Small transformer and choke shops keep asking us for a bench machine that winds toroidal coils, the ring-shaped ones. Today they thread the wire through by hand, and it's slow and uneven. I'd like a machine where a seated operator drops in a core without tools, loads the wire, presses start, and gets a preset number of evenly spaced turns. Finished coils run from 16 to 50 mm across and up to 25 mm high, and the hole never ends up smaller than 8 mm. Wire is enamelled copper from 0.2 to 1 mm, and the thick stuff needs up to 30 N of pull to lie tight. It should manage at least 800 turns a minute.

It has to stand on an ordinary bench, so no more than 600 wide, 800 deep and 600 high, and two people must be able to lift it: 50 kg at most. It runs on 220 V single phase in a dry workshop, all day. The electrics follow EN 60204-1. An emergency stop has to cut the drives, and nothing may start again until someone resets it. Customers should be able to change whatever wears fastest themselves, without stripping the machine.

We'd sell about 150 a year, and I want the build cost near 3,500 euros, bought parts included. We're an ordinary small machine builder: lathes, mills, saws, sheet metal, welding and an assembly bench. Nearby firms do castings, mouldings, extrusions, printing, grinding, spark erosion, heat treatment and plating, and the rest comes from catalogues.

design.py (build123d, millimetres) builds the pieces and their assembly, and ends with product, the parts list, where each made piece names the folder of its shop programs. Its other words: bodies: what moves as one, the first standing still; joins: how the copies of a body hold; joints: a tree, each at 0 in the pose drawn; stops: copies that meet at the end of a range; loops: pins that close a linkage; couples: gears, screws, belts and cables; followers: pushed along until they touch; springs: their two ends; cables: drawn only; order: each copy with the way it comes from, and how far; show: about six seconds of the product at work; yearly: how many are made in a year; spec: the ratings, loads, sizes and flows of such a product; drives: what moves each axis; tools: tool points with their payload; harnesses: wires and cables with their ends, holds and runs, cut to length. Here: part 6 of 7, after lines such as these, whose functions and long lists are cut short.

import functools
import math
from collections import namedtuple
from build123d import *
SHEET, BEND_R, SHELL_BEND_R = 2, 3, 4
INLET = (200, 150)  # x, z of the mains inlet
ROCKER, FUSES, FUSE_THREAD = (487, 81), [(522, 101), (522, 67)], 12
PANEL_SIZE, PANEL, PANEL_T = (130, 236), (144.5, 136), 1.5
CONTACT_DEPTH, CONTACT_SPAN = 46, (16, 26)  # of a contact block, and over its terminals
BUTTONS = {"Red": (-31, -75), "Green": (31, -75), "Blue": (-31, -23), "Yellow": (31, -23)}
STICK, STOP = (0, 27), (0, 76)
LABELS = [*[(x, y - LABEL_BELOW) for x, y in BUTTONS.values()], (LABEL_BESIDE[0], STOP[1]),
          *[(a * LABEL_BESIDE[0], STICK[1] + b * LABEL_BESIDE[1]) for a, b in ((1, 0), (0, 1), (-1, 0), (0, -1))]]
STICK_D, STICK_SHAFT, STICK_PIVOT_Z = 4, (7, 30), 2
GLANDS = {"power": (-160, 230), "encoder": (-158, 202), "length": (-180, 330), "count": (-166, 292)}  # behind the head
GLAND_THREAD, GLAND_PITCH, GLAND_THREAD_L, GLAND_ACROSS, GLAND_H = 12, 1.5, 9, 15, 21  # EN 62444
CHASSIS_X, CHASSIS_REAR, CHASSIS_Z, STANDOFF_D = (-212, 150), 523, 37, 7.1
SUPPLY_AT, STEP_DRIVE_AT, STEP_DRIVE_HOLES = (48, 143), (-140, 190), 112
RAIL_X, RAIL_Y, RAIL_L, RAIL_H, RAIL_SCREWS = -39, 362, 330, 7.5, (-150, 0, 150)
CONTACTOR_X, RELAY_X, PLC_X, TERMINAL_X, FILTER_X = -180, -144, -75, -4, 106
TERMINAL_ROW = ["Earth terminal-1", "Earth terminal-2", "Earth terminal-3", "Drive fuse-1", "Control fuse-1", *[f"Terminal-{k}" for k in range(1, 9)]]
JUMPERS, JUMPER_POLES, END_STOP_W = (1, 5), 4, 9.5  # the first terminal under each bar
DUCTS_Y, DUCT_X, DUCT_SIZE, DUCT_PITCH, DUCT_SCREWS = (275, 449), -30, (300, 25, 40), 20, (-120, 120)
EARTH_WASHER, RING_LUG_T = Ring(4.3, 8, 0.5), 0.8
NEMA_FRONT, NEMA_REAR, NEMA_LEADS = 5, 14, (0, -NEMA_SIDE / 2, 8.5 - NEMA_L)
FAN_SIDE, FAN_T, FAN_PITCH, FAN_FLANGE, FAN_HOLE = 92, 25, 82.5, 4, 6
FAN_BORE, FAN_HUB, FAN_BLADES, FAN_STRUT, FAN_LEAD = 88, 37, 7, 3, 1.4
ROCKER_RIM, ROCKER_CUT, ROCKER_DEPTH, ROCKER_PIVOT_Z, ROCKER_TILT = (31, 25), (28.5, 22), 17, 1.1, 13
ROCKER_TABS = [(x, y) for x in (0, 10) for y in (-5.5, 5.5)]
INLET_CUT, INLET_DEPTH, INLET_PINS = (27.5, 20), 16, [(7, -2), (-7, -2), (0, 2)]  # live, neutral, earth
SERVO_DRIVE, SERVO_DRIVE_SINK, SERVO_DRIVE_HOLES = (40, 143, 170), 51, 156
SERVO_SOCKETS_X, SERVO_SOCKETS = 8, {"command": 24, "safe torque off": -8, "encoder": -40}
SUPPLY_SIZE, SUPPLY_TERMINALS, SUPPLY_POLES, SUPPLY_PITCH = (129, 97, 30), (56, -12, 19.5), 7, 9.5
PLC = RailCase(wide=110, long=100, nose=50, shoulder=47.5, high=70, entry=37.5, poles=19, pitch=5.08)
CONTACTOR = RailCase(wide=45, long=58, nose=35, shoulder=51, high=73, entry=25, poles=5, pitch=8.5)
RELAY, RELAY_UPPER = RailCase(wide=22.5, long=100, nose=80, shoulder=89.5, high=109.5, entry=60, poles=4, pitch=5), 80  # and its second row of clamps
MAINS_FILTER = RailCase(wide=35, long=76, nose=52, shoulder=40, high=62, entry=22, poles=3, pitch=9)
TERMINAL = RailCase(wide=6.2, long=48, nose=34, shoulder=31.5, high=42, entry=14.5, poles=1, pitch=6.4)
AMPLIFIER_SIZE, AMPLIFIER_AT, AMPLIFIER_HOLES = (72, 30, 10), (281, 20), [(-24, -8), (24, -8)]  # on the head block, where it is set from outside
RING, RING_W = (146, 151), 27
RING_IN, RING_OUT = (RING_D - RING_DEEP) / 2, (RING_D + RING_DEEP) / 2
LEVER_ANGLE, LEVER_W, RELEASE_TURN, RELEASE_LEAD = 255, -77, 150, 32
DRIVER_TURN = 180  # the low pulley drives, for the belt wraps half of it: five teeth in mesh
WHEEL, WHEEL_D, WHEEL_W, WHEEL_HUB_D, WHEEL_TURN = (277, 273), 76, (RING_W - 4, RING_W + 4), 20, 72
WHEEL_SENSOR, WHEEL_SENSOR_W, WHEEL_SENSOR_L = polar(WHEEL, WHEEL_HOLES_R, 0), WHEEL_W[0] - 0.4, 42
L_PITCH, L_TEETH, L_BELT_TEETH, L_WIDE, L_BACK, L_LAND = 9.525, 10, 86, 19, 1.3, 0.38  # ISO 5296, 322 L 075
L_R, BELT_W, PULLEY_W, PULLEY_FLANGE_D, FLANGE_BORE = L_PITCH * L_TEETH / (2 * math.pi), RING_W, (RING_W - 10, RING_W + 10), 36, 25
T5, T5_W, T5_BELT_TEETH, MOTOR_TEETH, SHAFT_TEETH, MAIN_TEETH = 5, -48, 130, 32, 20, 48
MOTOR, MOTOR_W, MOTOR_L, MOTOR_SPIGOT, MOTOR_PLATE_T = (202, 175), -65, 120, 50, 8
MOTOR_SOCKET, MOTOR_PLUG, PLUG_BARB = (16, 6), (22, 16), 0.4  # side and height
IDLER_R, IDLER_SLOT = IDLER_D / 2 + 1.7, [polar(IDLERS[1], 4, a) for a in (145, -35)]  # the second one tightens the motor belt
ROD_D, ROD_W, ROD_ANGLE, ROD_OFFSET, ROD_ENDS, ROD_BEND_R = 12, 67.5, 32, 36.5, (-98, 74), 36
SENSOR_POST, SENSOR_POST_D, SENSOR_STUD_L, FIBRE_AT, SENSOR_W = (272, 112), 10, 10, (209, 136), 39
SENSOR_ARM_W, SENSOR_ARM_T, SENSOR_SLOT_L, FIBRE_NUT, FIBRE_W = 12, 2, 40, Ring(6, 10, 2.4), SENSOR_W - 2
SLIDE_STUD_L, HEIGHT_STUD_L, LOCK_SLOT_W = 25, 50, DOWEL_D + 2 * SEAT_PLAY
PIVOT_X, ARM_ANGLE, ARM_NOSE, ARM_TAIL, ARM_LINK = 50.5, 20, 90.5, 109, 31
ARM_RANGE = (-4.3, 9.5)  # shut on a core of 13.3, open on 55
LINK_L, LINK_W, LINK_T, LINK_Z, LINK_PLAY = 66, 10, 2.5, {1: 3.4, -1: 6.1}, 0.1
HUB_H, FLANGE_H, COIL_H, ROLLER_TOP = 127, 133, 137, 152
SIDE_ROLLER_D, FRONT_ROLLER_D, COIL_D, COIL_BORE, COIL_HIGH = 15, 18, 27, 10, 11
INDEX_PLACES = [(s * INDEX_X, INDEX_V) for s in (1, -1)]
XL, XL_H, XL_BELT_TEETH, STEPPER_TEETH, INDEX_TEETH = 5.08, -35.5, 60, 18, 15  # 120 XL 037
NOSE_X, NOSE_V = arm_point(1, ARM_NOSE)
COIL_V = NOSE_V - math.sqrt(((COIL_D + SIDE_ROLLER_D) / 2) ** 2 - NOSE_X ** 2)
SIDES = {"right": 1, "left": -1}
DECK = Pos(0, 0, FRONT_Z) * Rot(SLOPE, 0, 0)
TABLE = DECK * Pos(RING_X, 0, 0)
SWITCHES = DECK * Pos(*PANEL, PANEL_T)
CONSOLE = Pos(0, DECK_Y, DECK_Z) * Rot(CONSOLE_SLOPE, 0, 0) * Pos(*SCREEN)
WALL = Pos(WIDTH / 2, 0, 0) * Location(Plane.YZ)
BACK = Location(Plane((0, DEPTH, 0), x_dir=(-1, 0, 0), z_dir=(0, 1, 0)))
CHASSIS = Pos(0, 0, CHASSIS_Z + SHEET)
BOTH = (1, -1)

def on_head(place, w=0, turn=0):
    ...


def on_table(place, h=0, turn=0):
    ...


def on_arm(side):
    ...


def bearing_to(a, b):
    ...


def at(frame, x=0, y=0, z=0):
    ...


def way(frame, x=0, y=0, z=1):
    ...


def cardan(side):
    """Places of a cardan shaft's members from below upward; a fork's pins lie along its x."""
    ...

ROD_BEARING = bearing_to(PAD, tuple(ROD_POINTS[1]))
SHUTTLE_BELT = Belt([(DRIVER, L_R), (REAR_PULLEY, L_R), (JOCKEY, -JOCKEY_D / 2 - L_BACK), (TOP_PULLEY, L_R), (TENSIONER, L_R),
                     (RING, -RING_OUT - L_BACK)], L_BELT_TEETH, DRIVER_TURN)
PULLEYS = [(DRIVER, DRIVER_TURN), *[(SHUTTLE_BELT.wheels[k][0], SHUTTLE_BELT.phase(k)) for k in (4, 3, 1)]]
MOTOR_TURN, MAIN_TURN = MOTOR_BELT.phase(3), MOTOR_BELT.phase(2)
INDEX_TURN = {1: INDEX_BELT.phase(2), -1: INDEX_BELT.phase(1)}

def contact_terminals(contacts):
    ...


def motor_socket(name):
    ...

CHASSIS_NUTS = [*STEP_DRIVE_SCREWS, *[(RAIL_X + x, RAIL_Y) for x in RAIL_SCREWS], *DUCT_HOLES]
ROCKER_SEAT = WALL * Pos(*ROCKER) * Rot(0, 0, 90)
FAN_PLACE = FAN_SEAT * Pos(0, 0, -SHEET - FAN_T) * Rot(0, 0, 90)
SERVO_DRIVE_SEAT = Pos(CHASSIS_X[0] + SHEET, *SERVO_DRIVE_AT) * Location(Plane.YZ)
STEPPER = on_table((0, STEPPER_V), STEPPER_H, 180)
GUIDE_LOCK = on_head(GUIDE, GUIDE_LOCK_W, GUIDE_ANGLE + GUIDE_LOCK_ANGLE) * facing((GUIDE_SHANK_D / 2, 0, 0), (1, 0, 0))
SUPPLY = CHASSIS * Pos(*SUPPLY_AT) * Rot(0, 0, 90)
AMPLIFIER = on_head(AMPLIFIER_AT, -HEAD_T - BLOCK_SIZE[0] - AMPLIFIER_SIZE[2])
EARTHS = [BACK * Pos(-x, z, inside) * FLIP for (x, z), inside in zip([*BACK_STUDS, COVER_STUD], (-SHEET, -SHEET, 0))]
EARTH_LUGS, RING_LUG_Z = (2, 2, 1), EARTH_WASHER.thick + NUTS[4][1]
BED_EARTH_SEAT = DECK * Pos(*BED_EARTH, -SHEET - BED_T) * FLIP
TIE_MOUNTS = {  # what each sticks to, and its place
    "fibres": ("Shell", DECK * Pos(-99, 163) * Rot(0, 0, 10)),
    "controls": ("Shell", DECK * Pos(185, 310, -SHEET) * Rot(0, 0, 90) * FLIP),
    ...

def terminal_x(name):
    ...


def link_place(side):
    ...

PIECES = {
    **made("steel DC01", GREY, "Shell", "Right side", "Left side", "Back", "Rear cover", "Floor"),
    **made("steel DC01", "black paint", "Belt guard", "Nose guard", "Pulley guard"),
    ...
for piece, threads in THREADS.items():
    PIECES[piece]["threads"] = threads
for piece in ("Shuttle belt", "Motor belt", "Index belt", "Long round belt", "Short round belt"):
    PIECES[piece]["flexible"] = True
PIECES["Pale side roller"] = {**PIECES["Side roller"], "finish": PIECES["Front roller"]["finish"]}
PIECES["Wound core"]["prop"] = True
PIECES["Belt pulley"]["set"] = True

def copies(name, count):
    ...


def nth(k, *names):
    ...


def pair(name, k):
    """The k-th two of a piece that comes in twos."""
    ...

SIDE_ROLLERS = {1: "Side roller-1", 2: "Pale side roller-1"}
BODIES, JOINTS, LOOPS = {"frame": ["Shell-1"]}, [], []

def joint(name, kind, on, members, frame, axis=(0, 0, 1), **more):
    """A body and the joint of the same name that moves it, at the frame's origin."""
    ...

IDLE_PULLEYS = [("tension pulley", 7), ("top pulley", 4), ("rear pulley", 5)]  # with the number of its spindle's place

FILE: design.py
for k, (side, s) in enumerate(SIDES.items(), 1):
    yoke, _, tube, shank, _, top_yoke = cardan(s)
    joint(f"{side} arm", "hinge", "table height",
          [*nth(1, f"{side.title()} arm", f"{side.title()} holder"), *nth(1, "Stop screw", "Stop screw nut") * (s > 0),
           *nth(k, "Holder screw", "Pivot pin", "Pivot clip", "Link screw", "Link washer", "Link nut", "Roller bush"),
           *nth(k, "Handle link", "Handle link washer", "Handle link screw", "Handle stud", "Handle")],
          on_arm(s), (0, 0, -s), range=list(ARM_RANGE))
    joint(f"{side} link", "hinge", f"{side} arm", [f"Link-{k}"], link_place(s) * Pos(LINK_L, 0))
    LOOPS.append({"between": [f"{side} link", "front slide"], "at": at(link_place(s)), "axis": way(TABLE)})
    joint(f"{side} index", "hinge", "frame", [*nth(k, "Index spindle", "Index spacer", "Index clip", "Index pulley", "Index pulley screw"),
                                              *pair("Index bearing inner", k), *nth(2 * k - 1, "Cardan yoke", "Yoke pin")], on_table(INDEX_PLACES[k - 1]))
    joint(f"{side} core roller", "hinge", f"{side} arm", [*nth(k, "Side spindle", "Side clip"), SIDE_ROLLERS[k], *nth(2 * k, "Cardan yoke", "Yoke pin")],
          on_table((s * NOSE_X, NOSE_V), HUB_H))
    joint(f"{side} lower cross", "hinge", f"{side} index", [f"Cardan cross-{2 * k - 1}"], yoke, (1, 0, 0))
    joint(f"{side} tube", "hinge", f"{side} lower cross", [f"Cardan tube-{k}"], tube, (1, 0, 0))
    joint(f"{side} shank", "slide", f"{side} tube", [f"Cardan shank-{k}"], shank, range=[-3, 14])
    joint(f"{side} upper cross", "hinge", f"{side} shank", [f"Cardan cross-{2 * k}"], shank, (1, 0, 0))
    # one pin in each ear of the top yoke
    LOOPS += [{"between": [f"{side} upper cross", f"{side} core roller"], "at": at(top_yoke, ear), "axis": way(top_yoke, 1, 0, 0)} for ear in (-4, 4)]

for colour, place in BUTTONS.items():
    joint(f"{colour.lower()} button", "slide", "frame", [f"{colour} button-1"], SWITCHES * Pos(*place, 12), (0, 0, -1), range=[0, 3])
joint("emergency stop", "slide", "frame", ["Emergency stop head-1"], SWITCHES * Pos(*STOP, 14), (0, 0, -1), range=[0, 5])  # a twist lets it go
joint("jog", "ball", "frame", nth(1, "Jog pivot", "Jog stick", "Jog knob"), SWITCHES * Pos(*STICK, STICK_PIVOT_Z), range=[-15, 15])  # four ways, no twist
joint("mains", "hinge", "frame", ["Mains rocker-1"], ROCKER_SEAT * Pos(0, 0, ROCKER_PIVOT_Z), (0, 1, 0), range=[-2 * ROCKER_TILT, 0])
joint("fan", "hinge", "frame", ["Fan rotor-1"], FAN_PLACE)


def belted(follows, drive, wheels, belt, **more):
    return {"follows": follows, "drive": drive, "between": wheels, "belt": f"{belt}-1", **more}


def rolling(follows, drive, wheels):
    return {"follows": follows, "drive": drive, "between": wheels, "friction": True}


# The couples are listed from the shuttle and the right index spindle; power runs the other way, from the motors. The shuttle is turned by the
# friction of its belt's back. The wire turns the measuring wheel and the guide pulley, the side rollers turn the core, and the core turns the
# front roller: these four have no couple
COUPLES = [
    belted("drive pulley", "shuttle", ["Belt pulley-1", "Shuttle-1"], "Shuttle belt", crossed=True),
    *[belted(name, "drive pulley", [f"Belt pulley-{k}", "Belt pulley-1"], "Shuttle belt") for k, (name, _) in enumerate(IDLE_PULLEYS, 2)],
    belted("jockey", "drive pulley", ["Jockey roller-1", "Belt pulley-1"], "Shuttle belt", crossed=True),
    belted("servo", "drive pulley", ["Motor pulley-1", "Shaft pulley-1"], "Motor belt"),
    belted("handwheel", "servo", ["Handwheel pulley-1", "Motor pulley-1"], "Motor belt", crossed=True),
    belted("idler 1", "servo", ["Idler bearing outer-1", "Motor pulley-1"], "Motor belt"),
    belted("idler 2", "servo", ["Idler bearing outer-2", "Motor pulley-1"], "Motor belt", crossed=True),
    *[belted(f"roller {k}", "handwheel", [f"Roller sheave-{k}", "Main sheave-1"], "Long round belt") for k in (1, 2)],
    belted("roller 3", "roller 2", ["Roller sheave-3", "Roller sheave-2"], "Short round belt"),
    rolling("release roller", "shuttle", ["Release roller-1", "Shuttle-1"]),
    belted("stepper", "right index", ["Stepper pulley-1", "Index pulley-1"], "Index belt"),
    belted("left index", "right index", ["Index pulley-2", "Index pulley-1"], "Index belt"),
]
joint("stepper", "hinge", "frame", nth(1, "Stepper motor shaft", "Stepper pulley", "Stepper pulley screw"), STEPPER)


# ---------------------------------------------------------------- joins
def joined(how, host, members):
    return [[m, host, how] for m in members]


SPINDLE_COPIES = [*copies("Roller spindle", 3), "Pulley spindle-2", "Pulley spindle-3", "Wheel spindle-1", "Pulley spindle-1"]
SHAFT_COPIES, GLAND_COPIES = nth(1, "Drive shaft", "Handwheel shaft"), ["Motor gland-1", *copies("Cable gland", 3)]
BUTTON_CONTACTS = ["Break contact block-1", *copies("Contact block", 3)]
LOCKED = [  # screws that spin with the head or that a pivot or lever works on, and what they go into
    *[nth(k, screw, hub) for screw, hub, count in (("Sheave set screw", "Roller sheave", 3), ("Pulley set screw", "Belt pulley", 4), ("Roller set screw", "Roller hub", 3),
                                                   ("Index pulley screw", "Index pulley", 2), ("Handle stud", "Handle link", 2), ("Handle stud", "Handle", 2))
      for k in range(1, count + 1)],
    *[nth(1, *names) for names in (("Motor pulley screw", "Motor pulley"), ("Stepper pulley screw", "Stepper pulley"),
                                   ("Wheel set screw", "Measuring wheel"), ("Jockey stud", "Jockey bracket"), ("Release screw", "Quill"), ("Release lever", "Quill"),
                                   ("Detent", "Release barrel"), ("Clevis screw", "Clevis"), ("Pad screw", "Clevis"), ("Shaft pulley screw", "Shaft pulley"))],
    ["Sheave set screw-4", "Main sheave-1"], ["Shaft pulley screw-2", "Handwheel pulley-1"],
]
JOINS = [
    *[[*threaded, "glue"] for threaded in LOCKED],  # medium threadlocker, which a key undoes
    *joined("weld", "Shell-1", nth(1, "Right side", "Left side", "Back")),  # TIG, ground flush
    *joined("weld", "Back-1", nth(1, "Right side", "Left side")),
    *joined("press", "Back-1", copies("Rear nut", 6)),
    *joined("press", "Shell-1", copies("Switch plate nut", 6)),
    *joined("press", "Right side-1", copies("Floor nut", 4) + pair("Foot nut", 1)),
    *joined("press", "Left side-1", copies("Floor nut", 8)[4:] + pair("Foot nut", 2)),
    *joined("press", "Floor-1", copies("Floor standoff", 4) + copies("Floor cover nut", 4)),
    *joined("press", "Mounting plate-1", copies("Mounting plate nut", len(CHASSIS_NUTS)) + copies("Tab nut", 2)),
    *joined("snap", "Mounting rail-1", [*nth(1, "PLC", "Safety relay", "Contactor", "Mains filter"), *TERMINAL_ROW, *copies("End stop", 2)]),
    *[[f"Jumper bar-{k}", f"Terminal-{first + n}", "press"] for k, first in enumerate(JUMPERS, 1) for n in range(JUMPER_POLES)],  # plugged into sprung sockets
    *joined("press", "Base plate-1", [*copies("Index dowel", 2), *copies("Base dowel", 2), "Table key-1"]),
    *joined("press", "Head plate-1", copies("Felt base pin", 2)),
    *[[f"Short stud-{k}", f"Felt base-{k}", "press"] for k in (1, 2)],
    *joined("press", "Column-1", copies("Column dowel", 2)),
    *joined("press", "Head block-1", copies("Head dowel", 2) + copies("Block dowel", 2)),
    *joined("weld", "Belt guard-1", nth(1, "Nose guard", "Pulley guard")),  # TIG
    ["Mains switch-1", "Right side-1", "snap"], ["Mains inlet-1", "Back-1", "snap"], ["Fan grille-1", "Filter base-1", "snap"],
    *joined("snap", "Servo motor case-1", nth(1, "Power plug", "Encoder plug")),
    *[[f"{name} bearing inner-{k}", shaft, "press"] for name, shafts in (("Front", SPINDLE_COPIES + SHAFT_COPIES), ("Spindle", SPINDLE_COPIES), ("Shaft", SHAFT_COPIES))
      for k, shaft in enumerate(shafts, 1)],
    *joined("press", "Guide pulley-1", copies("Guide bearing outer", 2)),
    *[[*nth(k, "Roller hub", "Shuttle roller"), "press"] for k in (1, 2, 3)],
    ["Shuttle tongue-1", "Shuttle-1", "solder"],  # one end only, silver-brazed with a torch and polished flush
    *[j for k in range(1, 5) for j in [[f"Belt pulley-{k}", flange, "stake"] for flange in pair("Pulley flange", k)]],
    *[[*nth(k, "Idler bearing inner", "Idler stud"), "press"] for k in (1, 2)], ["Handwheel pin-1", "Handwheel shaft-1", "press"],
    ["Release bearing outer-1", "Release roller-1", "press"],  # and caught behind the barb
    ["Backing stem-1", "Backing plate-1", "solder"],  # silver-brazed with a torch
    ["Pad felt-1", "Pad plate-1", "glue"], ["Eyelet-1", "Eyelet plate-1", "glue"],
    *[[f"Wire felt-{k + 2 * upper}", f"{plate}-{k}", "glue"] for upper, plate in enumerate(("Felt base", "Felt top plate")) for k in (1, 2)],
    *joined("glue", "Switch plate-1", copies("Label", len(LABELS))),
    *joined("glue", "Touch panel-1", nth(1, "Touch panel foil", "Touch panel screen")),  # as sold
    *[[f"Tie mount-{k}", f"{host}-1", "glue"] for k, (host, _) in enumerate(TIE_MOUNTS.values(), 1)],
    *[[f"Duct lid-{k}", f"Duct-{k}", "snap"] for k in (1, 2)],
    *joined("press", "Jockey roller-1", copies("Jockey bearing outer", 2)),
    *[j for k, side in enumerate(("Right", "Left"), 1) for j in (
        *joined("press", f"Index spindle-{k}", [*pair("Index bearing inner", k), f"Yoke pin-{2 * k - 1}"]),
        [f"Yoke pin-{2 * k}", f"Side spindle-{k}", "press"], [SIDE_ROLLERS[k], f"Side spindle-{k}", "glue"],
        [f"Pivot bush-{k}", "Saddle-1", "press"],
        [f"Pivot pin-{k}", f"{side} holder-1", "press"], [f"Roller bush-{k}", f"{side} arm-1", "press"])],
    ["Roller bush-3", "Slide-1", "press"], ["Front roller-1", "Front spindle-1", "glue"],
]

# ---------------------------------------------------------------- order of assembly
RIGHT, LEFT, ABOVE, BELOW, BEHIND, BEFORE = [1, 0, 0], [-1, 0, 0], [0, 0, 1], [0, 0, -1], [0, 1, 0], [0, -1, 0]
OVER, UNDER, REARWARD, FORWARD = way(DECK), way(DECK, 0, 0, -1), way(DECK, 0, 1, 0), way(DECK, 0, -1, 0)


def put(direction, travel, *steps):
    """Steps that all come from one side; each is a copy or a list of copies."""
    return [{"put": [s] if isinstance(s, str) else s, "from": direction, "travel": travel} for s in steps]


def group(name, first, *steps):
    return {"group": name, "steps": [{"put": [first] if isinstance(first, str) else first}, *steps]}


def laid(belt):
    return {"put": [f"{belt}-1"], "in_place": "wound"}  # an endless belt is slipped over its wheels


def rings(name, *numbers):
    return [f"{name} bearing {ring}-{k}" for k in numbers for ring in ("outer", "inner")]


def mounts(*hosts):
    return [f"Tie mount-{k}" for k, (host, _) in enumerate(TIE_MOUNTS.values(), 1) if host in hosts]


def head_way(turn):
    return way(on_head((0, 0), 0, turn), 1, 0, 0)


def table_way(turn):
    return way(on_table((0, 0), 0, turn), 1, 0, 0)


CABINET_STEPS = [
    *[group(f"{side} side", f"{side.title()} side-1", *put(ABOVE, 300, copies("Floor nut", 4 * k)[-4:], pair("Foot nut", k))) for k, side in enumerate(SIDES, 1)],
    group("back", "Back-1", *put(BEFORE, 10, copies("Rear nut", 6))),
    {"put": ["Shell-1"]}, *put(UNDER, 200, copies("Switch plate nut", 6)),
    *put(RIGHT, 60, "@right side"), *put(LEFT, 60, "@left side"), *put(BEHIND, 30, "@back"),
    *put(OVER, 20, mounts("Shell")[0]), *put(BELOW, 250, mounts("Shell")[1:]), {"put": mounts("Right side"), "path": [[-60, 0, 0], [0, 0, -250]]},
    {"put": nth(1, "Fan frame", "Fan rotor"), "path": [[-60, 0, 0], [0, 0, -200]]},
    *put(RIGHT, 50, "Filter base-1", copies("Fan screw", 4), "Filter mat-1", "Fan grille-1", nth(1, "Mains switch", "Mains rocker"), copies("Fuse holder", 2)),
    {"put": copies("Fuse holder nut", 2), "path": [[-60, 0, 0], [0, 0, -200]]}, *put(BEHIND, 40, "Mains inlet-1", pair("Earth stud", 1)),
    *[{"put": pair(piece, 1), "path": [[0, -30, 0], [0, 0, -100]]} for piece in ("Earth washer", "Earth nut")],
]
CONTROL_STEPS = [
    {"put": nth(1, "Touch panel", "Touch panel foil", "Touch panel screen"), "path": [way(CONSOLE, 0, 0, 20), [250, 0, 0]]},
    {"put": copies("Touch panel screw", 4), "path": [way(CONSOLE, 0, 0, -20), [0, 0, -300]]},
    group("controls", "Switch plate-1", *put(OVER, 10, copies("Label", len(LABELS))),
          *put(OVER, 30, *[[*nth(k, "Button body", "Button bezel"), f"{colour} button-1"] for k, colour in enumerate(BUTTONS, 1)],
               nth(1, "Jog switch", "Jog pivot", "Jog stick", "Jog knob"), nth(1, "Emergency stop body", "Emergency stop head")),
          *put(UNDER, 30, BUTTON_CONTACTS, "Jog contacts-1", "Stop contacts-1")),
    *put(OVER, 70, "@controls", copies("Switch plate screw", 6)),
]
INDEX_STEPS = [
    *[group(f"index spindle {k}", f"Index spindle-{k}", *put(UNDER, 60, rings("Index", 2 * k - 1), f"Index spacer-{k}")) for k in (1, 2)],
    group("base", "Base plate-1", *put(UNDER, 40, copies("Base dowel", 2), copies("Index dowel", 2), "Index block-1", copies("Index block screw", 2)),
          *put(OVER, 70, "Table key-1", "@index spindle 1", "@index spindle 2"), *put(UNDER, 40, rings("Index", 2, 4)), *put(FORWARD, 25, copies("Index clip", 2)),
          *put(UNDER, 30, copies("Index pulley", 2)), *[s for k in (1, 2) for s in put(table_way(INDEX_TURN[BOTH[k - 1]]), 10, f"Index pulley screw-{k}")]),
    *put(UNDER, 20, "Bed plate-1", mounts("Bed plate")), *put(OVER, 70, "@base", copies("Base screw", 4), GLAND_COPIES),
    *put(UNDER, 15, "Earth washer-4", "Bed earth screw-1", copies("Stepper post", 4)),
    group("stepper", "Stepper plate-1", *put(UNDER, 70, nth(1, "Stepper motor case", "Stepper motor stator", "Stepper motor shaft"), copies("Stepper motor screw", 4)),
          *put(OVER, 30, "Stepper pulley-1"), *put(FORWARD, 10, "Stepper pulley screw-1")),
    *put(UNDER, 30, "@stepper", copies("Stepper plate washer", 4), copies("Stepper plate screw", 4)), laid("Index belt"),
]
HEAD_STEPS = [
    *[group(f"pulley {k}", f"Belt pulley-{k}", *put(RIGHT, 10, f"Pulley flange-{2 * k - 1}"), *put(LEFT, 10, f"Pulley flange-{2 * k}")) for k in range(1, 5)],
    group("release roller", "Release roller-1", *put(RIGHT, 15, rings("Release", 1))),
    *[group(f"idler {k}", f"Idler stud-{k}", *put(LEFT, 20, rings("Idler", k), f"Idler spacer-{k}")) for k in (1, 2)],
    group("jockey roller", "Jockey roller-1", *put(LEFT, 15, rings("Jockey", 1)), *put(RIGHT, 20, "Jockey spacer-2", rings("Jockey", 2))),
    group("jockey", "Jockey stud-1", *put(LEFT, 40, "@jockey roller", "Jockey spacer-1", "Jockey bracket-1")),
    *[group(f"roller {k}", f"Shuttle roller-{k}", *put(LEFT, 20, f"Roller hub-{k}")) for k in (1, 2, 3)],
    group("shuttle", "Shuttle-1", {"put": ["Shuttle tongue-1"], "from": RIGHT, "travel": 6}),
    # Each front bearing is pressed on its spindle first; the rear one follows in the housing, pressed by its inner ring as far as the shoulder or spacer
    *[group(f"spindle {k}", shaft, *put(LEFT, 70, rings("Front", k), *spacer))
      for k, (shaft, *spacer) in enumerate([*zip(SPINDLE_COPIES), *zip(SHAFT_COPIES, nth(1, "Drive spacer", "Handwheel spacer"))], 1)],
    group("motor", "Motor plate-1", *put(LEFT, 40, nth(1, "Servo motor case", "Servo motor shaft")), *put(LEFT, 140, copies("Servo motor screw", 4)),
          *put(RIGHT, 30, "Motor pulley-1", "@idler 1"), *put(head_way(MOTOR_TURN), 20, "Motor pulley screw-1"), *put(LEFT, 30, "Idler washer-1", "Idler screw-1")),
    group("guard", "Belt guard-1", *put(FORWARD, 20, "Pulley guard-1"), *put(RIGHT, 20, "Nose guard-1")),
    group("head block", "Head block-1", *put(RIGHT, 15, copies("Head dowel", 2)), *put(UNDER, 15, copies("Block dowel", 2)),
          *put(LEFT, 20, "Fibre amplifier-1", copies("Amplifier screw", 2))),
    group("head", "Head plate-1",
          *put(RIGHT, 50, "Length sensor-1", "Length sensor nut-1", copies("Cartridge", 5), "Tension eccentric-1", "Drive housing-1", "Handwheel housing-1",
               "Pulley housing-1", "Pad post-1", "Sensor post-1"),
          *put(LEFT, 40, copies("Cartridge nut", 6), "Tension knob-1", copies("Housing nut", 2),
               "Pad post screw-1", "Release barrel-1", "Backing arm-1", copies("Backing arm screw", 2), copies("Pillar", 3), mounts("Head plate")),
          *put(RIGHT, 110, copies("Pillar screw", 3), copies("Barrel screw", 2), *[f"@spindle {k}" for k in range(1, 10)], "Quill-1"),
          *put(LEFT, 45, rings("Spindle", *range(1, 8)), rings("Shaft", 1, 2)),
          *put(RIGHT, 130, "@jockey", copies("Jockey washer", 2), copies("Jockey screw", 2)),
          *put(FORWARD, 12, copies("Spindle clip", 7), copies("Shaft clip", 2)),
          *put(head_way(LEVER_ANGLE), 30, "Release lever-1"), *put(OVER, 20, nth(1, "Detent", "Detent ball")),
          *put(RIGHT, 40, *[f"@roller {k}" for k in (1, 2, 3)]), *put(REARWARD, 12, copies("Roller set screw", 3)),
          *put(RIGHT, 40, *[f"@pulley {k}" for k in range(1, 5)]),
          *[s for k, (_, turn) in enumerate(PULLEYS, 1) for s in put(head_way(turn), 12, f"Pulley set screw-{k}")],
          *put(RIGHT, 40, "Measuring wheel-1", "Handwheel-1"), *put(head_way(WHEEL_TURN), 12, "Wheel set screw-1"),
          *put(LEFT, 40, copies("Roller sheave", 3), "Main sheave-1", "Shaft pulley-1", "Handwheel pulley-1"),
          *put(REARWARD, 14, copies("Sheave set screw", 3)), *put(head_way(DRIVER_TURN), 12, "Shaft pulley screw-1"),
          *put(head_way(MAIN_TURN), 45, ["Sheave set screw-4", "Shaft pulley screw-2", "Handwheel pin-1"]),
          laid("Long round belt"), laid("Short round belt"), laid("Motor belt"),
          *put(LEFT, 70, "@motor", copies("Motor plate screw", 3)), *put(head_way(bearing_to(*IDLER_SLOT[::-1])), 40, "@idler 2"),
          *put(LEFT, 30, "Idler washer-2", "Idler screw-2"), *put(LEFT, 180, "@guard", copies("Guard screw", 3))),
    *put(OVER, 60, "@head block", copies("Block bolt", 4)),
    {"put": ["@head"], "path": [[10, 0, 0], way(DECK, 0, 0, 120)]}, *put(RIGHT, 360, copies("Head bolt", 2)),
    {"put": nth(1, "Power plug", "Encoder plug"), "path": [way(DECK, 0, 0, -25), [-120, 0, 0]]},
    {"put": ["@shuttle"], "path": [way(on_head(RING, 0, -34), 2.6, 0, 0), [360, 0, 0]]},
]
FEED_STEPS = [
    group("guide pulley", "Guide pulley-1", *put(RIGHT, 15, rings("Guide", 2), rings("Guide", 1))),
    group("guide", "Guide spindle-1", *put(RIGHT, 60, "Guide bracket-1", "@guide pulley"), *put(FORWARD, 8, "Guide clip-1"),
          *put(way(GUIDE_LOCK), 15, "Guide thumb screw-1")),
    *put(RIGHT, 70, "@guide", "Guide washer-1", "Guide screw-1"),
    *[group(f"felt base {k}", f"Felt base-{k}", *put(UNDER, 45, f"Short stud-{k}")) for k in (1, 2)],
    *put(OVER, 60, "@felt base 1", "@felt base 2", copies("Felt base pin", 2), copies("Long stud", 2), copies("Stud nut", 4), pair("Wire felt", 1),
         pair("Wire felt", 2), copies("Felt top plate", 2), copies("Thumb nut", 4)),
    *put(REARWARD, 20, "Eyelet plate-1", copies("Eyelet plate screw", 2), "Eyelet-1"),
]
TABLE_STEPS = [
    group("slide", "Slide-1", *put(OVER, 40, "Roller bush-3", "Front spindle-1", "Front roller-1"), *put(REARWARD, 15, "Front clip-1")),
    *[group(f"{side} arm", f"{side.title()} arm-1", *put(OVER, 50, *nth(k, "Roller bush", "Side spindle"), SIDE_ROLLERS[k]),
            *put(REARWARD, 15, f"Side clip-{k}"), *put([-SIDES[side], 0, 0], 45, *nth(k, "Closing spring", "Spring dowel")),
            *put(UNDER, 25, *nth(k, "Handle link", "Handle link washer", "Handle link screw", "Handle stud", "Handle")),
            *[*put(table_way(ARM_ANGLE), 45, "Stop screw-1"), *put(table_way(180 + ARM_ANGLE), 10, "Stop screw nut-1")] * (side == "right"))
      for k, side in enumerate(SIDES, 1)],
    *[group(f"{side} holder", f"{side.title()} holder-1", *put(UNDER, 15, f"Pivot pin-{k}")) for k, side in enumerate(SIDES, 1)],
    group("column", "Column-1", *put(LEFT, 20, copies("Column dowel", 2))),
    group("table", "Table foot-1", *put(OVER, 20, "Slotted cheek-1"), *put(UNDER, 25, pair("Cheek screw", 2)), *put(RIGHT, 20, "@column"),
          *put(LEFT, 60, "Lever sleeve-1", "Long clamping lever-1", "Lever screw-2"), *put(RIGHT, 20, "Cheek-1"), *put(UNDER, 25, pair("Cheek screw", 1)),
          *put(OVER, 40, "Saddle-1", copies("Saddle screw", 2), copies("Pivot bush", 2), "Slide guide-1", copies("Slide guide screw", 2)),
          *put(REARWARD, 140, "@slide"),
          *put(OVER, 40, "@right holder", "@left holder"), *put(FORWARD, 20, copies("Pivot clip", 2)),
          *put(OVER, 40, "@right arm", "@left arm"),
          *put(table_way(ARM_ANGLE), 45, "Holder screw-1"), *put(table_way(180 - ARM_ANGLE), 25, "Holder screw-2"),
          *put(table_way(225), 30, "Link-1"), *put(table_way(-45), 30, "Link-2"),
          *put(OVER, 40, copies("Link screw", 2), "Slide washer-1", "Slide screw-1", "Table cover-1", copies("Cover screw", 2)),
          *put(UNDER, 8, copies("Link washer", 3), copies("Link nut", 3))),
    *[s for k in (1, 2) for s in put(OVER, 15, [*pair("Cardan yoke", k), *pair("Cardan cross", k), *nth(k, "Cardan tube", "Cardan shank")])],
    {"put": ["@table"], "path": [way(DECK, 0, 0, 12), way(DECK, 0, -200, 0)]},
    *[s for k, side in enumerate(BOTH, 1) for n, end in ((2 * k - 1, 0), (2 * k, 5)) for s in put(way(cardan(side)[end], 1, 0, 0), 12, f"Yoke pin-{n}")],
    *[{"put": [piece], "path": [way(DECK, 0, 0, SLIDE_STUD_L + 1), [360, 0, 0]]} for piece in nth(1, "Tail screw", "Lever washer", "Clamping lever", "Lever screw")],
]
SHUTTLE_STEPS = [
    {"put": ["Wound core-1"], "along": "Shuttle-1"},  # through the opened joint
    *put(RIGHT, 30, "@release roller", "Release washer-1", "Release screw-1"), laid("Shuttle belt"),
    group("backing", "Backing stem-1", *put(RIGHT, 10, "Backing plate-1")),
    *put(RIGHT, 80, "@backing"), *put(FORWARD, 12, "Stem screw-1"),
    group("pad", "Pad plate-1", *put(RIGHT, 10, "Clevis-1"), *put(LEFT, 15, "Pad screw-1", "Pad felt-1"), *put(RIGHT, 30, "Pad rod-1"),
          *put(head_way(ROD_BEARING + 90), 20, "Clevis screw-1"), *put(head_way(ROD_ANGLE), 100, "Cross clamp-1"),
          *put(head_way(ROD_ANGLE + 90), 20, "Cross clamp screw-1")),
    group("fibre sensor", "Fibre head-1", *put(LEFT, 15, "Fibre nut-2", "Sensor bracket-1", "Fibre nut-1")),
    *put(RIGHT, 40, "@fibre sensor", "Sensor bracket screw-1", "@pad"), *put(head_way(ROD_ANGLE), 20, "Cross clamp screw-2"),
]
ELECTRIC_STEPS = [
    group("floor", "Floor-1", *put(BELOW, 30, copies("Floor standoff", 4)), *put(ABOVE, 30, copies("Floor cover nut", 4), copies("Tray stud", 2)),
          *put(BELOW, 15, copies("Tray stud screw", 2))),
    *put(BELOW, 40, "@floor"),
    *put(BELOW, 20, copies("Floor screw", 8), *[nth(k, "Rubber foot", "Foot washer") for k in range(1, 5)], copies("Foot screw", 4),
         "Floor cover-1", copies("Floor cover screw", 4)),
    group("tray", "Mounting plate-1", *put(BELOW, 10, copies("Mounting plate nut", len(CHASSIS_NUTS))), *put(LEFT, 10, copies("Tab nut", 2)),
          *put(ABOVE, 30, "Mounting rail-1", copies("Rail screw", 3), "Power supply-1", "Stepper drive-1", copies("Stepper drive screw", 2),
               copies("Duct", 2), copies("Duct screw", 4), mounts("Mounting plate")),
          *put(BELOW, 20, copies("Power supply screw", 4)),
          *put(ABOVE, 30, "PLC-1", "Safety relay-1", "Contactor-1", "Mains filter-1", *TERMINAL_ROW, copies("End stop", 2), copies("Jumper bar", 2)),
          *put(RIGHT, 20, nth(1, "Servo drive sink", "Servo drive"), copies("Servo drive screw", 2)), *put(ABOVE, 10, copies("Duct lid", 2))),
    *put(BEHIND, 470, "@tray"),
    {"put": copies("Mounting plate screw", 2), "path": [[0, 0, 12], [0, 40, 0]]},
    {"put": pair("Earth lug nut", 1), "path": [[0, -15, 0], [-80, 0, -20], [0, 40, 0]]},
    group("rear cover", "Rear cover-1", *put(BEHIND, 15, "Earth stud-3"), *put(BEFORE, 15, *nth(3, "Earth washer", "Earth nut", "Earth lug nut"))),
    *put(BEHIND, 20, "@rear cover", copies("Rear screw", 6)),
]


# The shell is wired from below before its floor goes on, and the tray on the bench. Whatever joins the two is plugged or clamped
# at the rear of the tray, in reach of the rear opening.
ON_BENCH, SHELL_OPEN, TRAY_IN = "Servo drive screw-2", "Switch plate screw-6", {"after": "@tray"}
INLINE = {"controls": ("Mini-Fit 2x8", [140, 432, 122]), "stepper": ("Mini-Fit 2x2", [140, 398, 122])}


def tie(name, bundle, aside=0):
    place = TIE_MOUNTS[name][1]
    return {"tie": f"Tie mount-{list(TIE_MOUNTS).index(name) + 1}", "at": at(place, 0, aside, 4.5 + bundle / 2), "along": way(place, 1, 0, 0)}


def gland(name):
    return {"by": GLAND_COPIES[list(GLANDS).index(name)], "at": at(DECK, *GLANDS[name], (GLAND_H - GLAND_THREAD_L) / 2), "along": UNDER}


def over_deck(*points):
    return [at(DECK, *p) for p in points]


def end(on, by, place, out, row=RIGHT, **more):
    return {"on": on, "by": by, "at": place, "out": out, "row": row, **more}


def inline(name, out, mate):
    """One half of a plug pair between tray and shell."""
    by, place = INLINE[name]
    return {"by": by, "at": place, "out": out, "row": BEHIND, "mates": mate, **TRAY_IN}


def on_rail(on, case, x, side):
    """Ferrules in a unit on the rail; side is -1 at its front."""
    return end(on, "ferrule", at(CHASSIS, x, RAIL_Y + side * case.long / 2, RAIL_H + case.entry), [0, side, 0], pitch=case.pitch)


def terminals(first, last, side):
    middle = TERMINAL_ROW[(TERMINAL_ROW.index(first) + TERMINAL_ROW.index(last)) // 2]
    return on_rail(middle, TERMINAL, (terminal_x(first) + terminal_x(last)) / 2, side)


def plc(first, last, side):
    return on_rail("PLC-1", PLC, PLC_X + (first + last - PLC.poles - 1) / 2 * PLC.pitch, side)


def contactor(side):
    """Three poles, the mirror contact, the coil."""
    return on_rail("Contactor-1", CONTACTOR, CONTACTOR_X, side)


def relay(side, entry=RELAY.entry):
    return on_rail("Safety relay-1", RELAY._replace(entry=entry), RELAY_X, side)


def mains_filter(side):
    return on_rail("Mains filter-1", MAINS_FILTER, FILTER_X, side)


def supply_forks():
    middle = SUPPLY * Pos(*SUPPLY_TERMINALS)
    screws = {str(k): at(middle, 0, ((SUPPLY_POLES + 1) / 2 - k) * SUPPLY_PITCH) for k in range(1, SUPPLY_POLES + 1)}
    return end("Power supply-1", "fork", at(middle), BEHIND, ABOVE, pins=screws)


def step_drive(x, poles):
    return end("Stepper drive-1", f"pluggable 5.08 {poles}", at(CHASSIS * Pos(*STEP_DRIVE_AT), x, 47, 20), ABOVE)


def servo_drive(plug, x, y, deep):
    return end("Servo drive-1", plug, at(SERVO_DRIVE_SEAT, x, y, SERVO_DRIVE[2] - deep), RIGHT, ABOVE, fitted_in_place=True)


def servo_socket(plug, name):
    return servo_drive(plug, SERVO_SOCKETS_X, SERVO_SOCKETS[name], 2)


def panel_plug(plug, x, **more):
    return end("Touch panel-1", plug, at(CONSOLE, x, -28), way(CONSOLE, 0, 0, -1), **TRAY_IN, **more)


def motor_plug(name, by, out):
    side, high = MOTOR_PLUG
    plug = on_head(MOTOR, MOTOR_W) * motor_socket(name) * Pos(0, 0, high / 2 + 1)
    return end("Servo motor case-1", by, at(plug, *[side / 2 * c for c in out]), way(plug, *out), OVER, drawn=f"{name.title()} plug-1")


def contacts(block, place, terminals):
    under, middle = SWITCHES * Pos(*place, -PANEL_T - CONTACT_DEPTH), sum(y for _, y in terminals) / len(terminals)
    return end(block, "ferrule", at(under, 0, middle), UNDER, pins={str(k): at(under, *q) for k, q in enumerate(terminals, 1)})


def inlet_tab(k):
    return end("Mains inlet-1", "spade 6.3", at(BACK * Pos(-INLET[0], INLET[1]), *INLET_PINS[k], -INLET_DEPTH - 1), BEFORE, ABOVE)


def fuse_tag(k, side):
    return end(f"Fuse holder-{k}", "solder", at(WALL * Pos(*FUSES[k - 1]), 0, 3 * side, -38), LEFT, BEHIND)


def switch_tab(k):
    return end("Mains switch-1", "spade 6.3", at(ROCKER_SEAT, *ROCKER_TABS[k], -ROCKER_DEPTH - 1), LEFT, BEHIND)


def earth_lug(stud, out, under=0):
    """under: how many lugs lie under it."""
    return end(f"Earth stud-{stud}", "ring M4", at(EARTHS[stud - 1], 0, 0, RING_LUG_Z + under * RING_LUG_T), out, BEFORE)


def bonding_wire(name, after, a, b, *via, **holds):
    return {"name": name, "after": after, "ends": {"a": a, "b": b}, "holds": holds, "runs": [["a", *via, "b"]], "wires": [["PE", "a.1", "b.1", EARTH_WIRE, 0]]}


def link_wire(net, colour, a, b, *via):
    return {"name": f"Mains link {net}", "after": "Earth nut-1", "ends": {"a": a, "b": b}, "runs": [["a", *via, "b"]],
            "wires": [[net, "a.1", "b.1", f"1 mm2 {colour}", 0 if net == "PE" else 3]]}


def counting_fibre(name, side, loop, points):
    return {"name": name, "after": SHELL_OPEN,
            "ends": {"head": end("Fibre head-1", "lead", at(on_head(FIBRE_AT, FIBRE_W + 16), 0, 1.2 * side), RIGHT, OVER),
                     "amplifier": end("Fibre amplifier-1", "spring", at(AMPLIFIER, -AMPLIFIER_SIZE[0] / 2, 3 * side - 3, AMPLIFIER_SIZE[2] / 2), FORWARD, OVER)},
            "holds": {"deck": tie("fibres", 2.4, 1.2 * side)},
            "runs": [["head", loop, *over_deck(*points), "deck", 115, *over_deck((-133, 167, 12 + 2 * side), (-144, 197, 15 + 3 * side)), "amplifier"]],
            "cables": [{"kind": "black fibre", "colour": "black", "d": 2.2, "from": "head", "to": "amplifier"}]}


def sensor_cable(name, signal, sensor, first, holds, *via):
    """A sensor's own lead, to three clamps at the rear of the PLC."""
    return {"name": name, "after": SHELL_OPEN, "ends": {"sensor": sensor, "plc": plc(first, first + 2, 1) | TRAY_IN}, "holds": holds,
            "runs": [["sensor", *via, "plc"]],
            "cables": [{"kind": "3x0.14 cable", "d": 3.5, "from": "sensor", "to": "plc",
                        "cores": [["+24V", "1", "1", "brown", 0.05], ["0V", "2", "2", "blue", 0.05], [signal, "3", "3", "black", 0.01]]}]}


def loom(name, duct, taps, wires, ends=(), holds=(), runs=()):
    """A harness along a duct. taps, from left to right: name, end or None, x of the slot, free length, points from the duct outward."""
    y, z = DUCTS_Y[duct - 1], CHASSIS_Z + SHEET + 22
    harness = {"name": name, "after": ON_BENCH, "ends": dict(ends), "holds": dict(holds), "runs": list(runs), "wires": wires}
    slots = sorted({tap[2] for tap in taps})
    harness["holds"] |= {f"slot {x}": {"at": [x, y, z], "along": RIGHT} for x in slots}
    harness["runs"].append({"via": [f"slot {slots[0]}", *[v for a, b in zip(slots, slots[1:]) for v in (b - a, f"slot {b}")]], "in": f"Duct-{duct}"})
    for tap, last, x, *via in taps:
        harness["ends"] |= {tap: last} if last else {}
        harness["runs"].append({"via": [f"slot {x}", *via, tap], "dressed": True})
    return harness


def net(name, size, amps, *pins):
    """Wires from pin to pin, in a chain."""
    return [[name, a, b, size, amps] for a, b in zip(pins, pins[1:])]


LIVE, NEUTRAL, EARTH_WIRE = "1 mm2 brown", "1 mm2 blue", "1 mm2 green-yellow"
PLUS, MINUS, SIGNAL, PANEL_WIRE = "0.5 mm2 600 V red", "0.5 mm2 600 V black", "0.25 mm2 600 V white", "0.25 mm2 white"
CONTROL_FORKS = {"first": -55, "second": -3, "third": 47, "fourth": 96}
JOGS = ["head on", "head back", "core on", "core back"]
INPUTS = [*[colour.lower() for colour in BUTTONS], *JOGS]
CONTROL_NETS = [  # net, its contact and where it ends on the tray, from pin 2 of the plug pair on; pin 1 is +24 V
    *[(f"X{k}", f"{name}.2", f"inputs.{k}") for k, name in enumerate(INPUTS, 1)],
    *[(name, f"stop.{k}", f"channels.{k}") for k, name in enumerate(("S11", "S12", "S21", "S22"), 1)],
    ("RESET", "yellow.3", "contactor.4"), ("S34", "yellow.4", "relay.1"),
]
STEPPER_PHASES = [("A+", "black"), ("A-", "green"), ("B+", "red"), ("B-", "blue")]
HARNESSES = [
    link_wire("L", "brown", inlet_tab(0), fuse_tag(1, 1), 120, [184, 480, 138], [172, 505, 110]),
    link_wire("N", "blue", inlet_tab(1), fuse_tag(2, -1), 195, [196, 470, 130], [160, 505, 100], [168, 520, 64]),
    link_wire("PE", "green-yellow", inlet_tab(2), earth_lug(1, BELOW), 110, [200, 480, 166], [200, 510, 182]),
    link_wire("L1", "brown", fuse_tag(1, -1), switch_tab(1), 110, [172, 514, 94], [170, 488, 82]),
    link_wire("N1", "blue", fuse_tag(2, 1), switch_tab(0), 65, [182, 507, 76]),
    bonding_wire("Bed earth", "Earth washer-4", end("Bed earth screw-1", "ring M4", at(BED_EARTH_SEAT, 0, 0, EARTH_WASHER.thick), RIGHT, UNDER),
                 earth_lug(2, RIGHT), 315, [70, 320, 172], [120, 385, 215], [215, 390, 215], "wall", 140, [226, 500, 252], wall=tie("wall", 2.8)),
    # The cover's lug goes under its nut as the cover is offered up
    bonding_wire("Cover earth", "@tray", earth_lug(2, LEFT, 1), earth_lug(3, LEFT), 220, [110, 520, 252], [60, 522, 225], [70, 526, 185]),
    {"name": "Controls", "after": "Stop contacts-1",  # its loop lets the switch plate be lifted out
     "ends": {**{colour.lower(): contacts(copy, q, contact_terminals(2)[:4 if colour == "Yellow" else 2])
                 for copy, (colour, q) in zip(BUTTON_CONTACTS, BUTTONS.items())},
              **{jog: contacts("Jog contacts-1", STICK, contact_terminals(4)[2 * k:2 * k + 2]) for k, jog in enumerate(JOGS)},
              "stop": contacts("Stop contacts-1", STOP, contact_terminals(2)),
              "plug": inline("controls", ABOVE, "Front loom.controls")},
     "holds": {"deck": tie("controls", 6) | {"after": SHELL_OPEN}, **{n: {"at": at(SWITCHES, 0, y, -92), "along": REARWARD} for n, y in CONTROL_FORKS.items()}},
     "runs": [["red", 70, "first", 55, "second", 55, "third", 51, "fourth"],
              {"via": ["fourth", 270, [165, 290, 72], [195, 268, 60], [195, 245, 110], [188, 265, 160], "deck", 195, [178, 375, 192], [148, 425, 185], "plug"],
               "cover": "spiral"},
              ["green", 70, "first"], ["blue", 70, "second"], ["yellow", 60, "second"], *[[jog, 60, "third"] for jog in JOGS], ["stop", 50, "fourth"]],
     "wires": [*net("+24V", "0.25 mm2 red", 0.1, "plug.1", *[f"{name}.1" for name in INPUTS[::-1]]),
               *[[name, pin, f"plug.{k}", PANEL_WIRE, 0.05] for k, (name, pin, _) in enumerate(CONTROL_NETS, 2)]]},

    loom("Front loom", 1,
         [("contactor", contactor(-1), -140, 77, [-160, 275, 61], [-160, 292, 63]),
          ("pulses", step_drive(-30, 3), -140, 87, [-140, 256, 67], [-155, 249, 100]),
          ("relay", relay(-1), -140, 117, [-140, 298, 63], [-146, 298, 88], [-164, 286, 100], [-154, 272, 106]),
          ("stepping", step_drive(-3, 2), -120, 78, [-120, 256, 67], [-130, 249, 98]),
          ("channels", relay(-1, RELAY_UPPER), -120, 116, [-120, 298, 63], [-120, 298, 92], [-128, 278, 120]),
          ("motor", step_drive(28, 4), -60, 104, [-80, 275, 61], [-80, 256, 67], [-95, 249, 100]),
          ("inputs", plc(9, 19, -1), -60, 43, [-60, 292, 68]),
          ("fuses", terminals("Drive fuse-1", "Control fuse-1", -1), 20, 59, [20, 295, 61]),
          ("dc", terminals("Terminal-1", "Terminal-5", -1), 60, 64, [60, 293, 61]),
          ("supply", supply_forks(), 60, 66, [60, 252, 61]),
          ("filter", mains_filter(-1), 100, 46, [100, 295, 64]),
          ("edge", None, 100, 78, [126, 277, 60], [139, 298, 52])],
         [*net("L3", LIVE, 3, "filter.1", "supply.1", "contactor.1"), *net("N3", NEUTRAL, 3, "filter.2", "supply.2", "contactor.2"),
          *net("PE", EARTH_WIRE, 0, "filter.3", "supply.3"),
          *net("0V", MINUS, 1.5, "supply.4", "dc.5"), *net("0V", MINUS, 2, "supply.5", "stepping.2"),
          *net("+24V supply", PLUS, 2, "supply.6", "fuses.1"), *net("+24V supply", PLUS, 1.5, "supply.7", "fuses.2"),
          *net("+24V stepper", PLUS, 2, "contactor.3", "stepping.1"),
          *net("+24V", SIGNAL, 0.1, "dc.1", "pulses.1"), *net("STEP", SIGNAL, 0.02, "inputs.10", "pulses.2"), *net("DIR", SIGNAL, 0.02, "inputs.11", "pulses.3"),
          *net("+24V", PLUS, 0.1, "dc.2", "controls.1"), *net("READY", SIGNAL, 0.2, "relay.2", "contactor.5", "inputs.9"),
          *[[name, f"controls.{k}", pin, SIGNAL, 0.05] for k, (name, _, pin) in enumerate(CONTROL_NETS, 2)],
          *[[name, f"motor.{k}", f"stepper.{k}", f"0.5 mm2 600 V {colour}", 2.8] for k, (name, colour) in enumerate(STEPPER_PHASES, 1)]],
         ends={name: inline(name, BELOW, f"{name.title()}.plug") for name in INLINE},
         holds={"edge": tie("tray", 12), "plugs": {"at": [139, 355, 51], "along": BEHIND}},
         runs=[["edge", 31, "plugs", 125, [140, 415, 60], "controls"], ["plugs", 90, [140, 390, 72], "stepper"]]),
    loom("Rear loom", 2,
         [("contactor", contactor(1), -140, 77, [-160, 449, 61], [-160, 432, 63]),
          ("outputs", relay(1), -140, 124, [-140, 425, 63], [-146, 425, 88], [-166, 440, 100], [-154, 455, 106]),
          ("relay", relay(1, RELAY_UPPER), -120, 116, [-120, 427, 62], [-131, 425, 74], [-131, 426, 102], [-130, 446, 122]),
          ("plc", plc(11, 12, 1), -60, 44, [-60, 432, 68]),
          ("pe", terminals("Earth terminal-1", "Earth terminal-3", 1), 0, 0, [0, 428, 61]),
          ("servo", servo_drive("pluggable 5.08 3", -9, -5, 5), 0, 0, [0, 470, 68], [4, 474, 120]),
          ("sto", servo_socket("pluggable 3.81 3", "safe torque off"), 20, 125, [20, 470, 68], [16, 484, 120]),
          ("fuses", terminals("Drive fuse-1", "Control fuse-1", 1), 20, 59, [20, 428, 61]),
          ("plus", terminals("Terminal-1", "Terminal-3", 1), 40, 59, [40, 428, 61]),
          ("minus", terminals("Terminal-6", "Terminal-8", 1), 60, 59, [60, 428, 61]),
          ("panel", panel_plug("pluggable 5.08 2", 20), 80, 218, [80, 426, 68], [105, 425, 180]),
          ("earth", earth_lug(1, LEFT, 1) | TRAY_IN, 80, 239, [80, 472, 63], [125, 495, 130], [145, 520, 212]),
          ("filter", mains_filter(1), 100, 46, [100, 428, 64]),
          ("live", switch_tab(3) | TRAY_IN, 100, 128, [126, 452, 62], [160, 478, 91]),
          ("neutral", switch_tab(2) | TRAY_IN, 100, 141, [100, 470, 64], [150, 492, 91])],
         [*net("L2", LIVE, 3, "live.1", "filter.1"), *net("N2", NEUTRAL, 3, "neutral.1", "filter.2"),
          *net("L4", LIVE, 2.5, "contactor.1", "servo.1"), *net("N4", NEUTRAL, 2.5, "contactor.2", "servo.2"),
          *net("PE", EARTH_WIRE, 0, "earth.1", "pe.3"), *net("PE", EARTH_WIRE, 0, "pe.1", "filter.3"), *net("PE", EARTH_WIRE, 0, "pe.2", "servo.3"),
          *net("+24V drive", PLUS, 2, "fuses.1", "contactor.3"), *net("+24V", PLUS, 1.5, "fuses.2", "plus.1"),
          *net("+24V", PLUS, 0.9, "plus.2", "plc.1", "relay.1", "outputs.1", "relay.3", "outputs.3"),
          *net("0V", MINUS, 0.6, "minus.1", "plc.2"), *net("0V", MINUS, 0.3, "sto.3", "minus.2", "relay.2", "contactor.5"),
          *net("+24V", PLUS, 0.3, "plus.3", "panel.1"), *net("0V", MINUS, 0.3, "minus.3", "panel.2"),
          *net("S33", SIGNAL, 0.05, "relay.4", "contactor.4"), *net("STO1", SIGNAL, 0.02, "outputs.2", "sto.1"), *net("STO2", SIGNAL, 0.02, "outputs.4", "sto.2")]),
    {"name": "Servo command", "after": "Duct lid-2",
     "ends": {"plc": plc(4, 9, 1), "drive": servo_socket("D-sub 15", "command")},
     "runs": [["plc", 320, [-90, 448, 115], [-70, 452, 195], [-20, 472, 222], [24, 492, 198], "drive"]],
     "cables": [{"kind": "3x2x0.14 screened cable", "d": 4, "from": "plc", "to": "drive",
                 "cores": [[name, str(k), str(k), colour, 0.05] for k, (name, colour) in enumerate(
                     (("+24V", "white"), ("PULSE", "violet"), ("SIGN", "green"), ("0V", "yellow"), ("SERVO ON", "grey"), ("ALARM", "pink")), 1)]}]},
    {"name": "Panel link", "after": "Duct lid-2",
     "ends": {"plc": plc(1, 3, 1), "panel": panel_plug("D-sub 9", -18, keyed="female; the encoder's plug is male")},
     "runs": [["plc", 390, [-115, 448, 115], [-90, 445, 215], [0, 445, 245], [70, 440, 222], "panel"]],
     "cables": [{"kind": "2x2x0.14 screened cable", "d": 4, "from": "plc", "to": "panel",
                 "cores": [["RS485 B", "1", "1", "green", 0.02], ["RS485 A", "2", "2", "yellow", 0.02], ["RS485 GND", "3", "5", "white", 0.02]]}]},
    counting_fibre("Sending fibre", 1, 266, [(10, 204, 127), (31, 202, 86), (23, 200, 48), (-4, 198, 21), (-40, 186, 8)]),
    counting_fibre("Receiving fibre", -1, 252, [(7, 203, 126), (25, 201, 87), (16, 199, 52), (-7, 196, 24), (-40, 182, 10)]),
    sensor_cable("Amplifier", "COUNT", end("Fibre amplifier-1", "lead", at(AMPLIFIER, AMPLIFIER_SIZE[0] / 2, 5, AMPLIFIER_SIZE[2] / 2), REARWARD, OVER), 14,
                 {"gland": gland("count"), "console": tie("console", 3.5, -1.8)},
                 130, *over_deck((-148, 338, 26), (-164, 316, 42)), "gland", 225, [-160, 305, 148], [-75, 335, 162], "console", 205, [-56, 410, 200], [-50, 450, 120]),
    sensor_cable("Length sensor", "LENGTH", end("Length sensor-1", "lead", at(on_head(WHEEL_SENSOR, WHEEL_SENSOR_W - WHEEL_SENSOR_L)), LEFT, OVER), 17,
                 {**{name: tie(name, 3.5) for name in ("upper", "lower")}, "gland": gland("length"), "console": tie("console", 3.5, 1.8)},
                 100, *over_deck((-118, 318, 276), (-102, 338, 258)), "upper", 170, *over_deck((-93, 342, 150)), "lower",
                 150, *over_deck((-113, 344, 46), (-165, 342, 50)), "gland", 215, [-178, 360, 162], [-140, 370, 178], [-75, 358, 182], "console", 205, [-42, 410, 200], [-34, 450, 120]),
    {"name": "Servo power", "after": SHELL_OPEN,
     "ends": {"motor": motor_plug("power", "Mini-Fit 2x2", (0.3, 1, 0.55)), "drive": servo_drive("pluggable 5.08 4", -9, 20, 5) | TRAY_IN},
     "holds": {"gland": gland("power"), "bed": tie("bed", 6.9, -2.5)},
     "runs": [["motor", 136, *over_deck((-159, 215, 101), (-158, 228, 56)), "gland", 250, *over_deck((-138, 246, -52), (-60, 274, -42)), "bed",
               240, [45, 410, 172], [30, 468, 160], "drive"]],
     "cables": [{"kind": "4x0.75 screened cable", "d": 6.9, "from": "drive", "to": "motor",
                 "cores": [["U", "1", "1", "red", 2.8], ["V", "2", "2", "white", 2.8], ["W", "3", "3", "black", 2.8], ["PE", "4", "4", "green-yellow"]]}]},
    {"name": "Servo encoder", "after": SHELL_OPEN,
     "ends": {"motor": motor_plug("encoder", "Micro-Fit 2x3", (0, 1, 0.5)), "drive": servo_socket("D-sub 9", "encoder") | TRAY_IN},
     "holds": {"gland": gland("encoder"), "bed": tie("bed", 4, 3)},
     "runs": [["motor", 165, *over_deck((-170, 197, 108), (-153, 201, 70)), "gland", 255, *over_deck((-136, 213, -40), (-56, 262, -32)), "bed",
               290, [68, 425, 152], [56, 490, 104], "drive"]],
     "cables": [{"kind": "3x2x0.14 screened cable", "d": 4, "from": "drive", "to": "motor",
                 "cores": [["+5V", "1", "1", "red", 0.2], ["GND", "2", "2", "black", 0.2], ["SD+", "5", "3", "blue", 0.02], ["SD-", "6", "4", "violet", 0.02]]}]},
    {"name": "Stepper", "after": SHELL_OPEN,
     "ends": {"motor": end("Stepper motor case-1", "lead", at(STEPPER, *NEMA_LEADS), REARWARD), "plug": inline("stepper", ABOVE, "Front loom.stepper")},
     "holds": {"bed": tie("stepper", 5), "deck": tie("deck", 5)},
     "runs": [{"via": ["motor", 145, [-48, 236, 92], [-32, 240, 150], "bed", 155, "deck", 140, [138, 380, 182], "plug"], "cover": "sleeve"}],
     "wires": [[name, f"plug.{k}", f"motor.{k}", f"AWG22 {colour}", 2.8] for k, (name, colour) in enumerate(STEPPER_PHASES, 1)]},
    {"name": "Fan", "after": SHELL_OPEN,
     "ends": {"fan": end("Fan frame-1", "lead", at(FAN_PLACE, 0, -FAN_SIDE / 2, FAN_LEAD / 2), way(FAN_PLACE, 0, -1, 0), OVER),
              "dc": terminals("Terminal-4", "Terminal-5", 1) | TRAY_IN},
     "holds": {"wall": tie("fan", 5)},
     "runs": [["fan", 80, "wall", 295, [195, 455, 118], [125, 466, 108], [56, 432, 98], [50, 414, 68], "dc"]],
     "wires": [*net("+24V", PLUS, 0.2, "dc.1", "fan.1"), *net("0V", MINUS, 0.2, "dc.2", "fan.2")]},
]
WIRE_TAIL, WIRE_TAIL_WAY = [(7, COIL_V + 3, COIL_H + COIL_HIGH), (37, COIL_V + 2, 178)], (0.7, 0, 0.7)

CLAMPED, INDEX_SHOWN = {"table slide": 0, "table height": 0}, 160
HEAD_RATIO = SHAFT_TEETH / MOTOR_TEETH * (RING_OUT + L_BACK) / L_R  # motor turns for one of the shuttle
INDEX_RATIO = INDEX_TEETH / STEPPER_TEETH
BELT_TENSION, BELT_GRIP = 80, 0.5  # N in each span of the shuttle belt at rest; rubber on steel
SLIP_TORQUE = 2 * BELT_TENSION * math.tanh(BELT_GRIP * math.radians(SHUTTLE_BELT.wraps[-1]) / 2) * RING_OUT / 1000  # the belt slips before the motor stalls

product = {
    "name": "Belt-type toroidal coil winding machine",
    "yearly": 150,
    "pieces": PIECES,
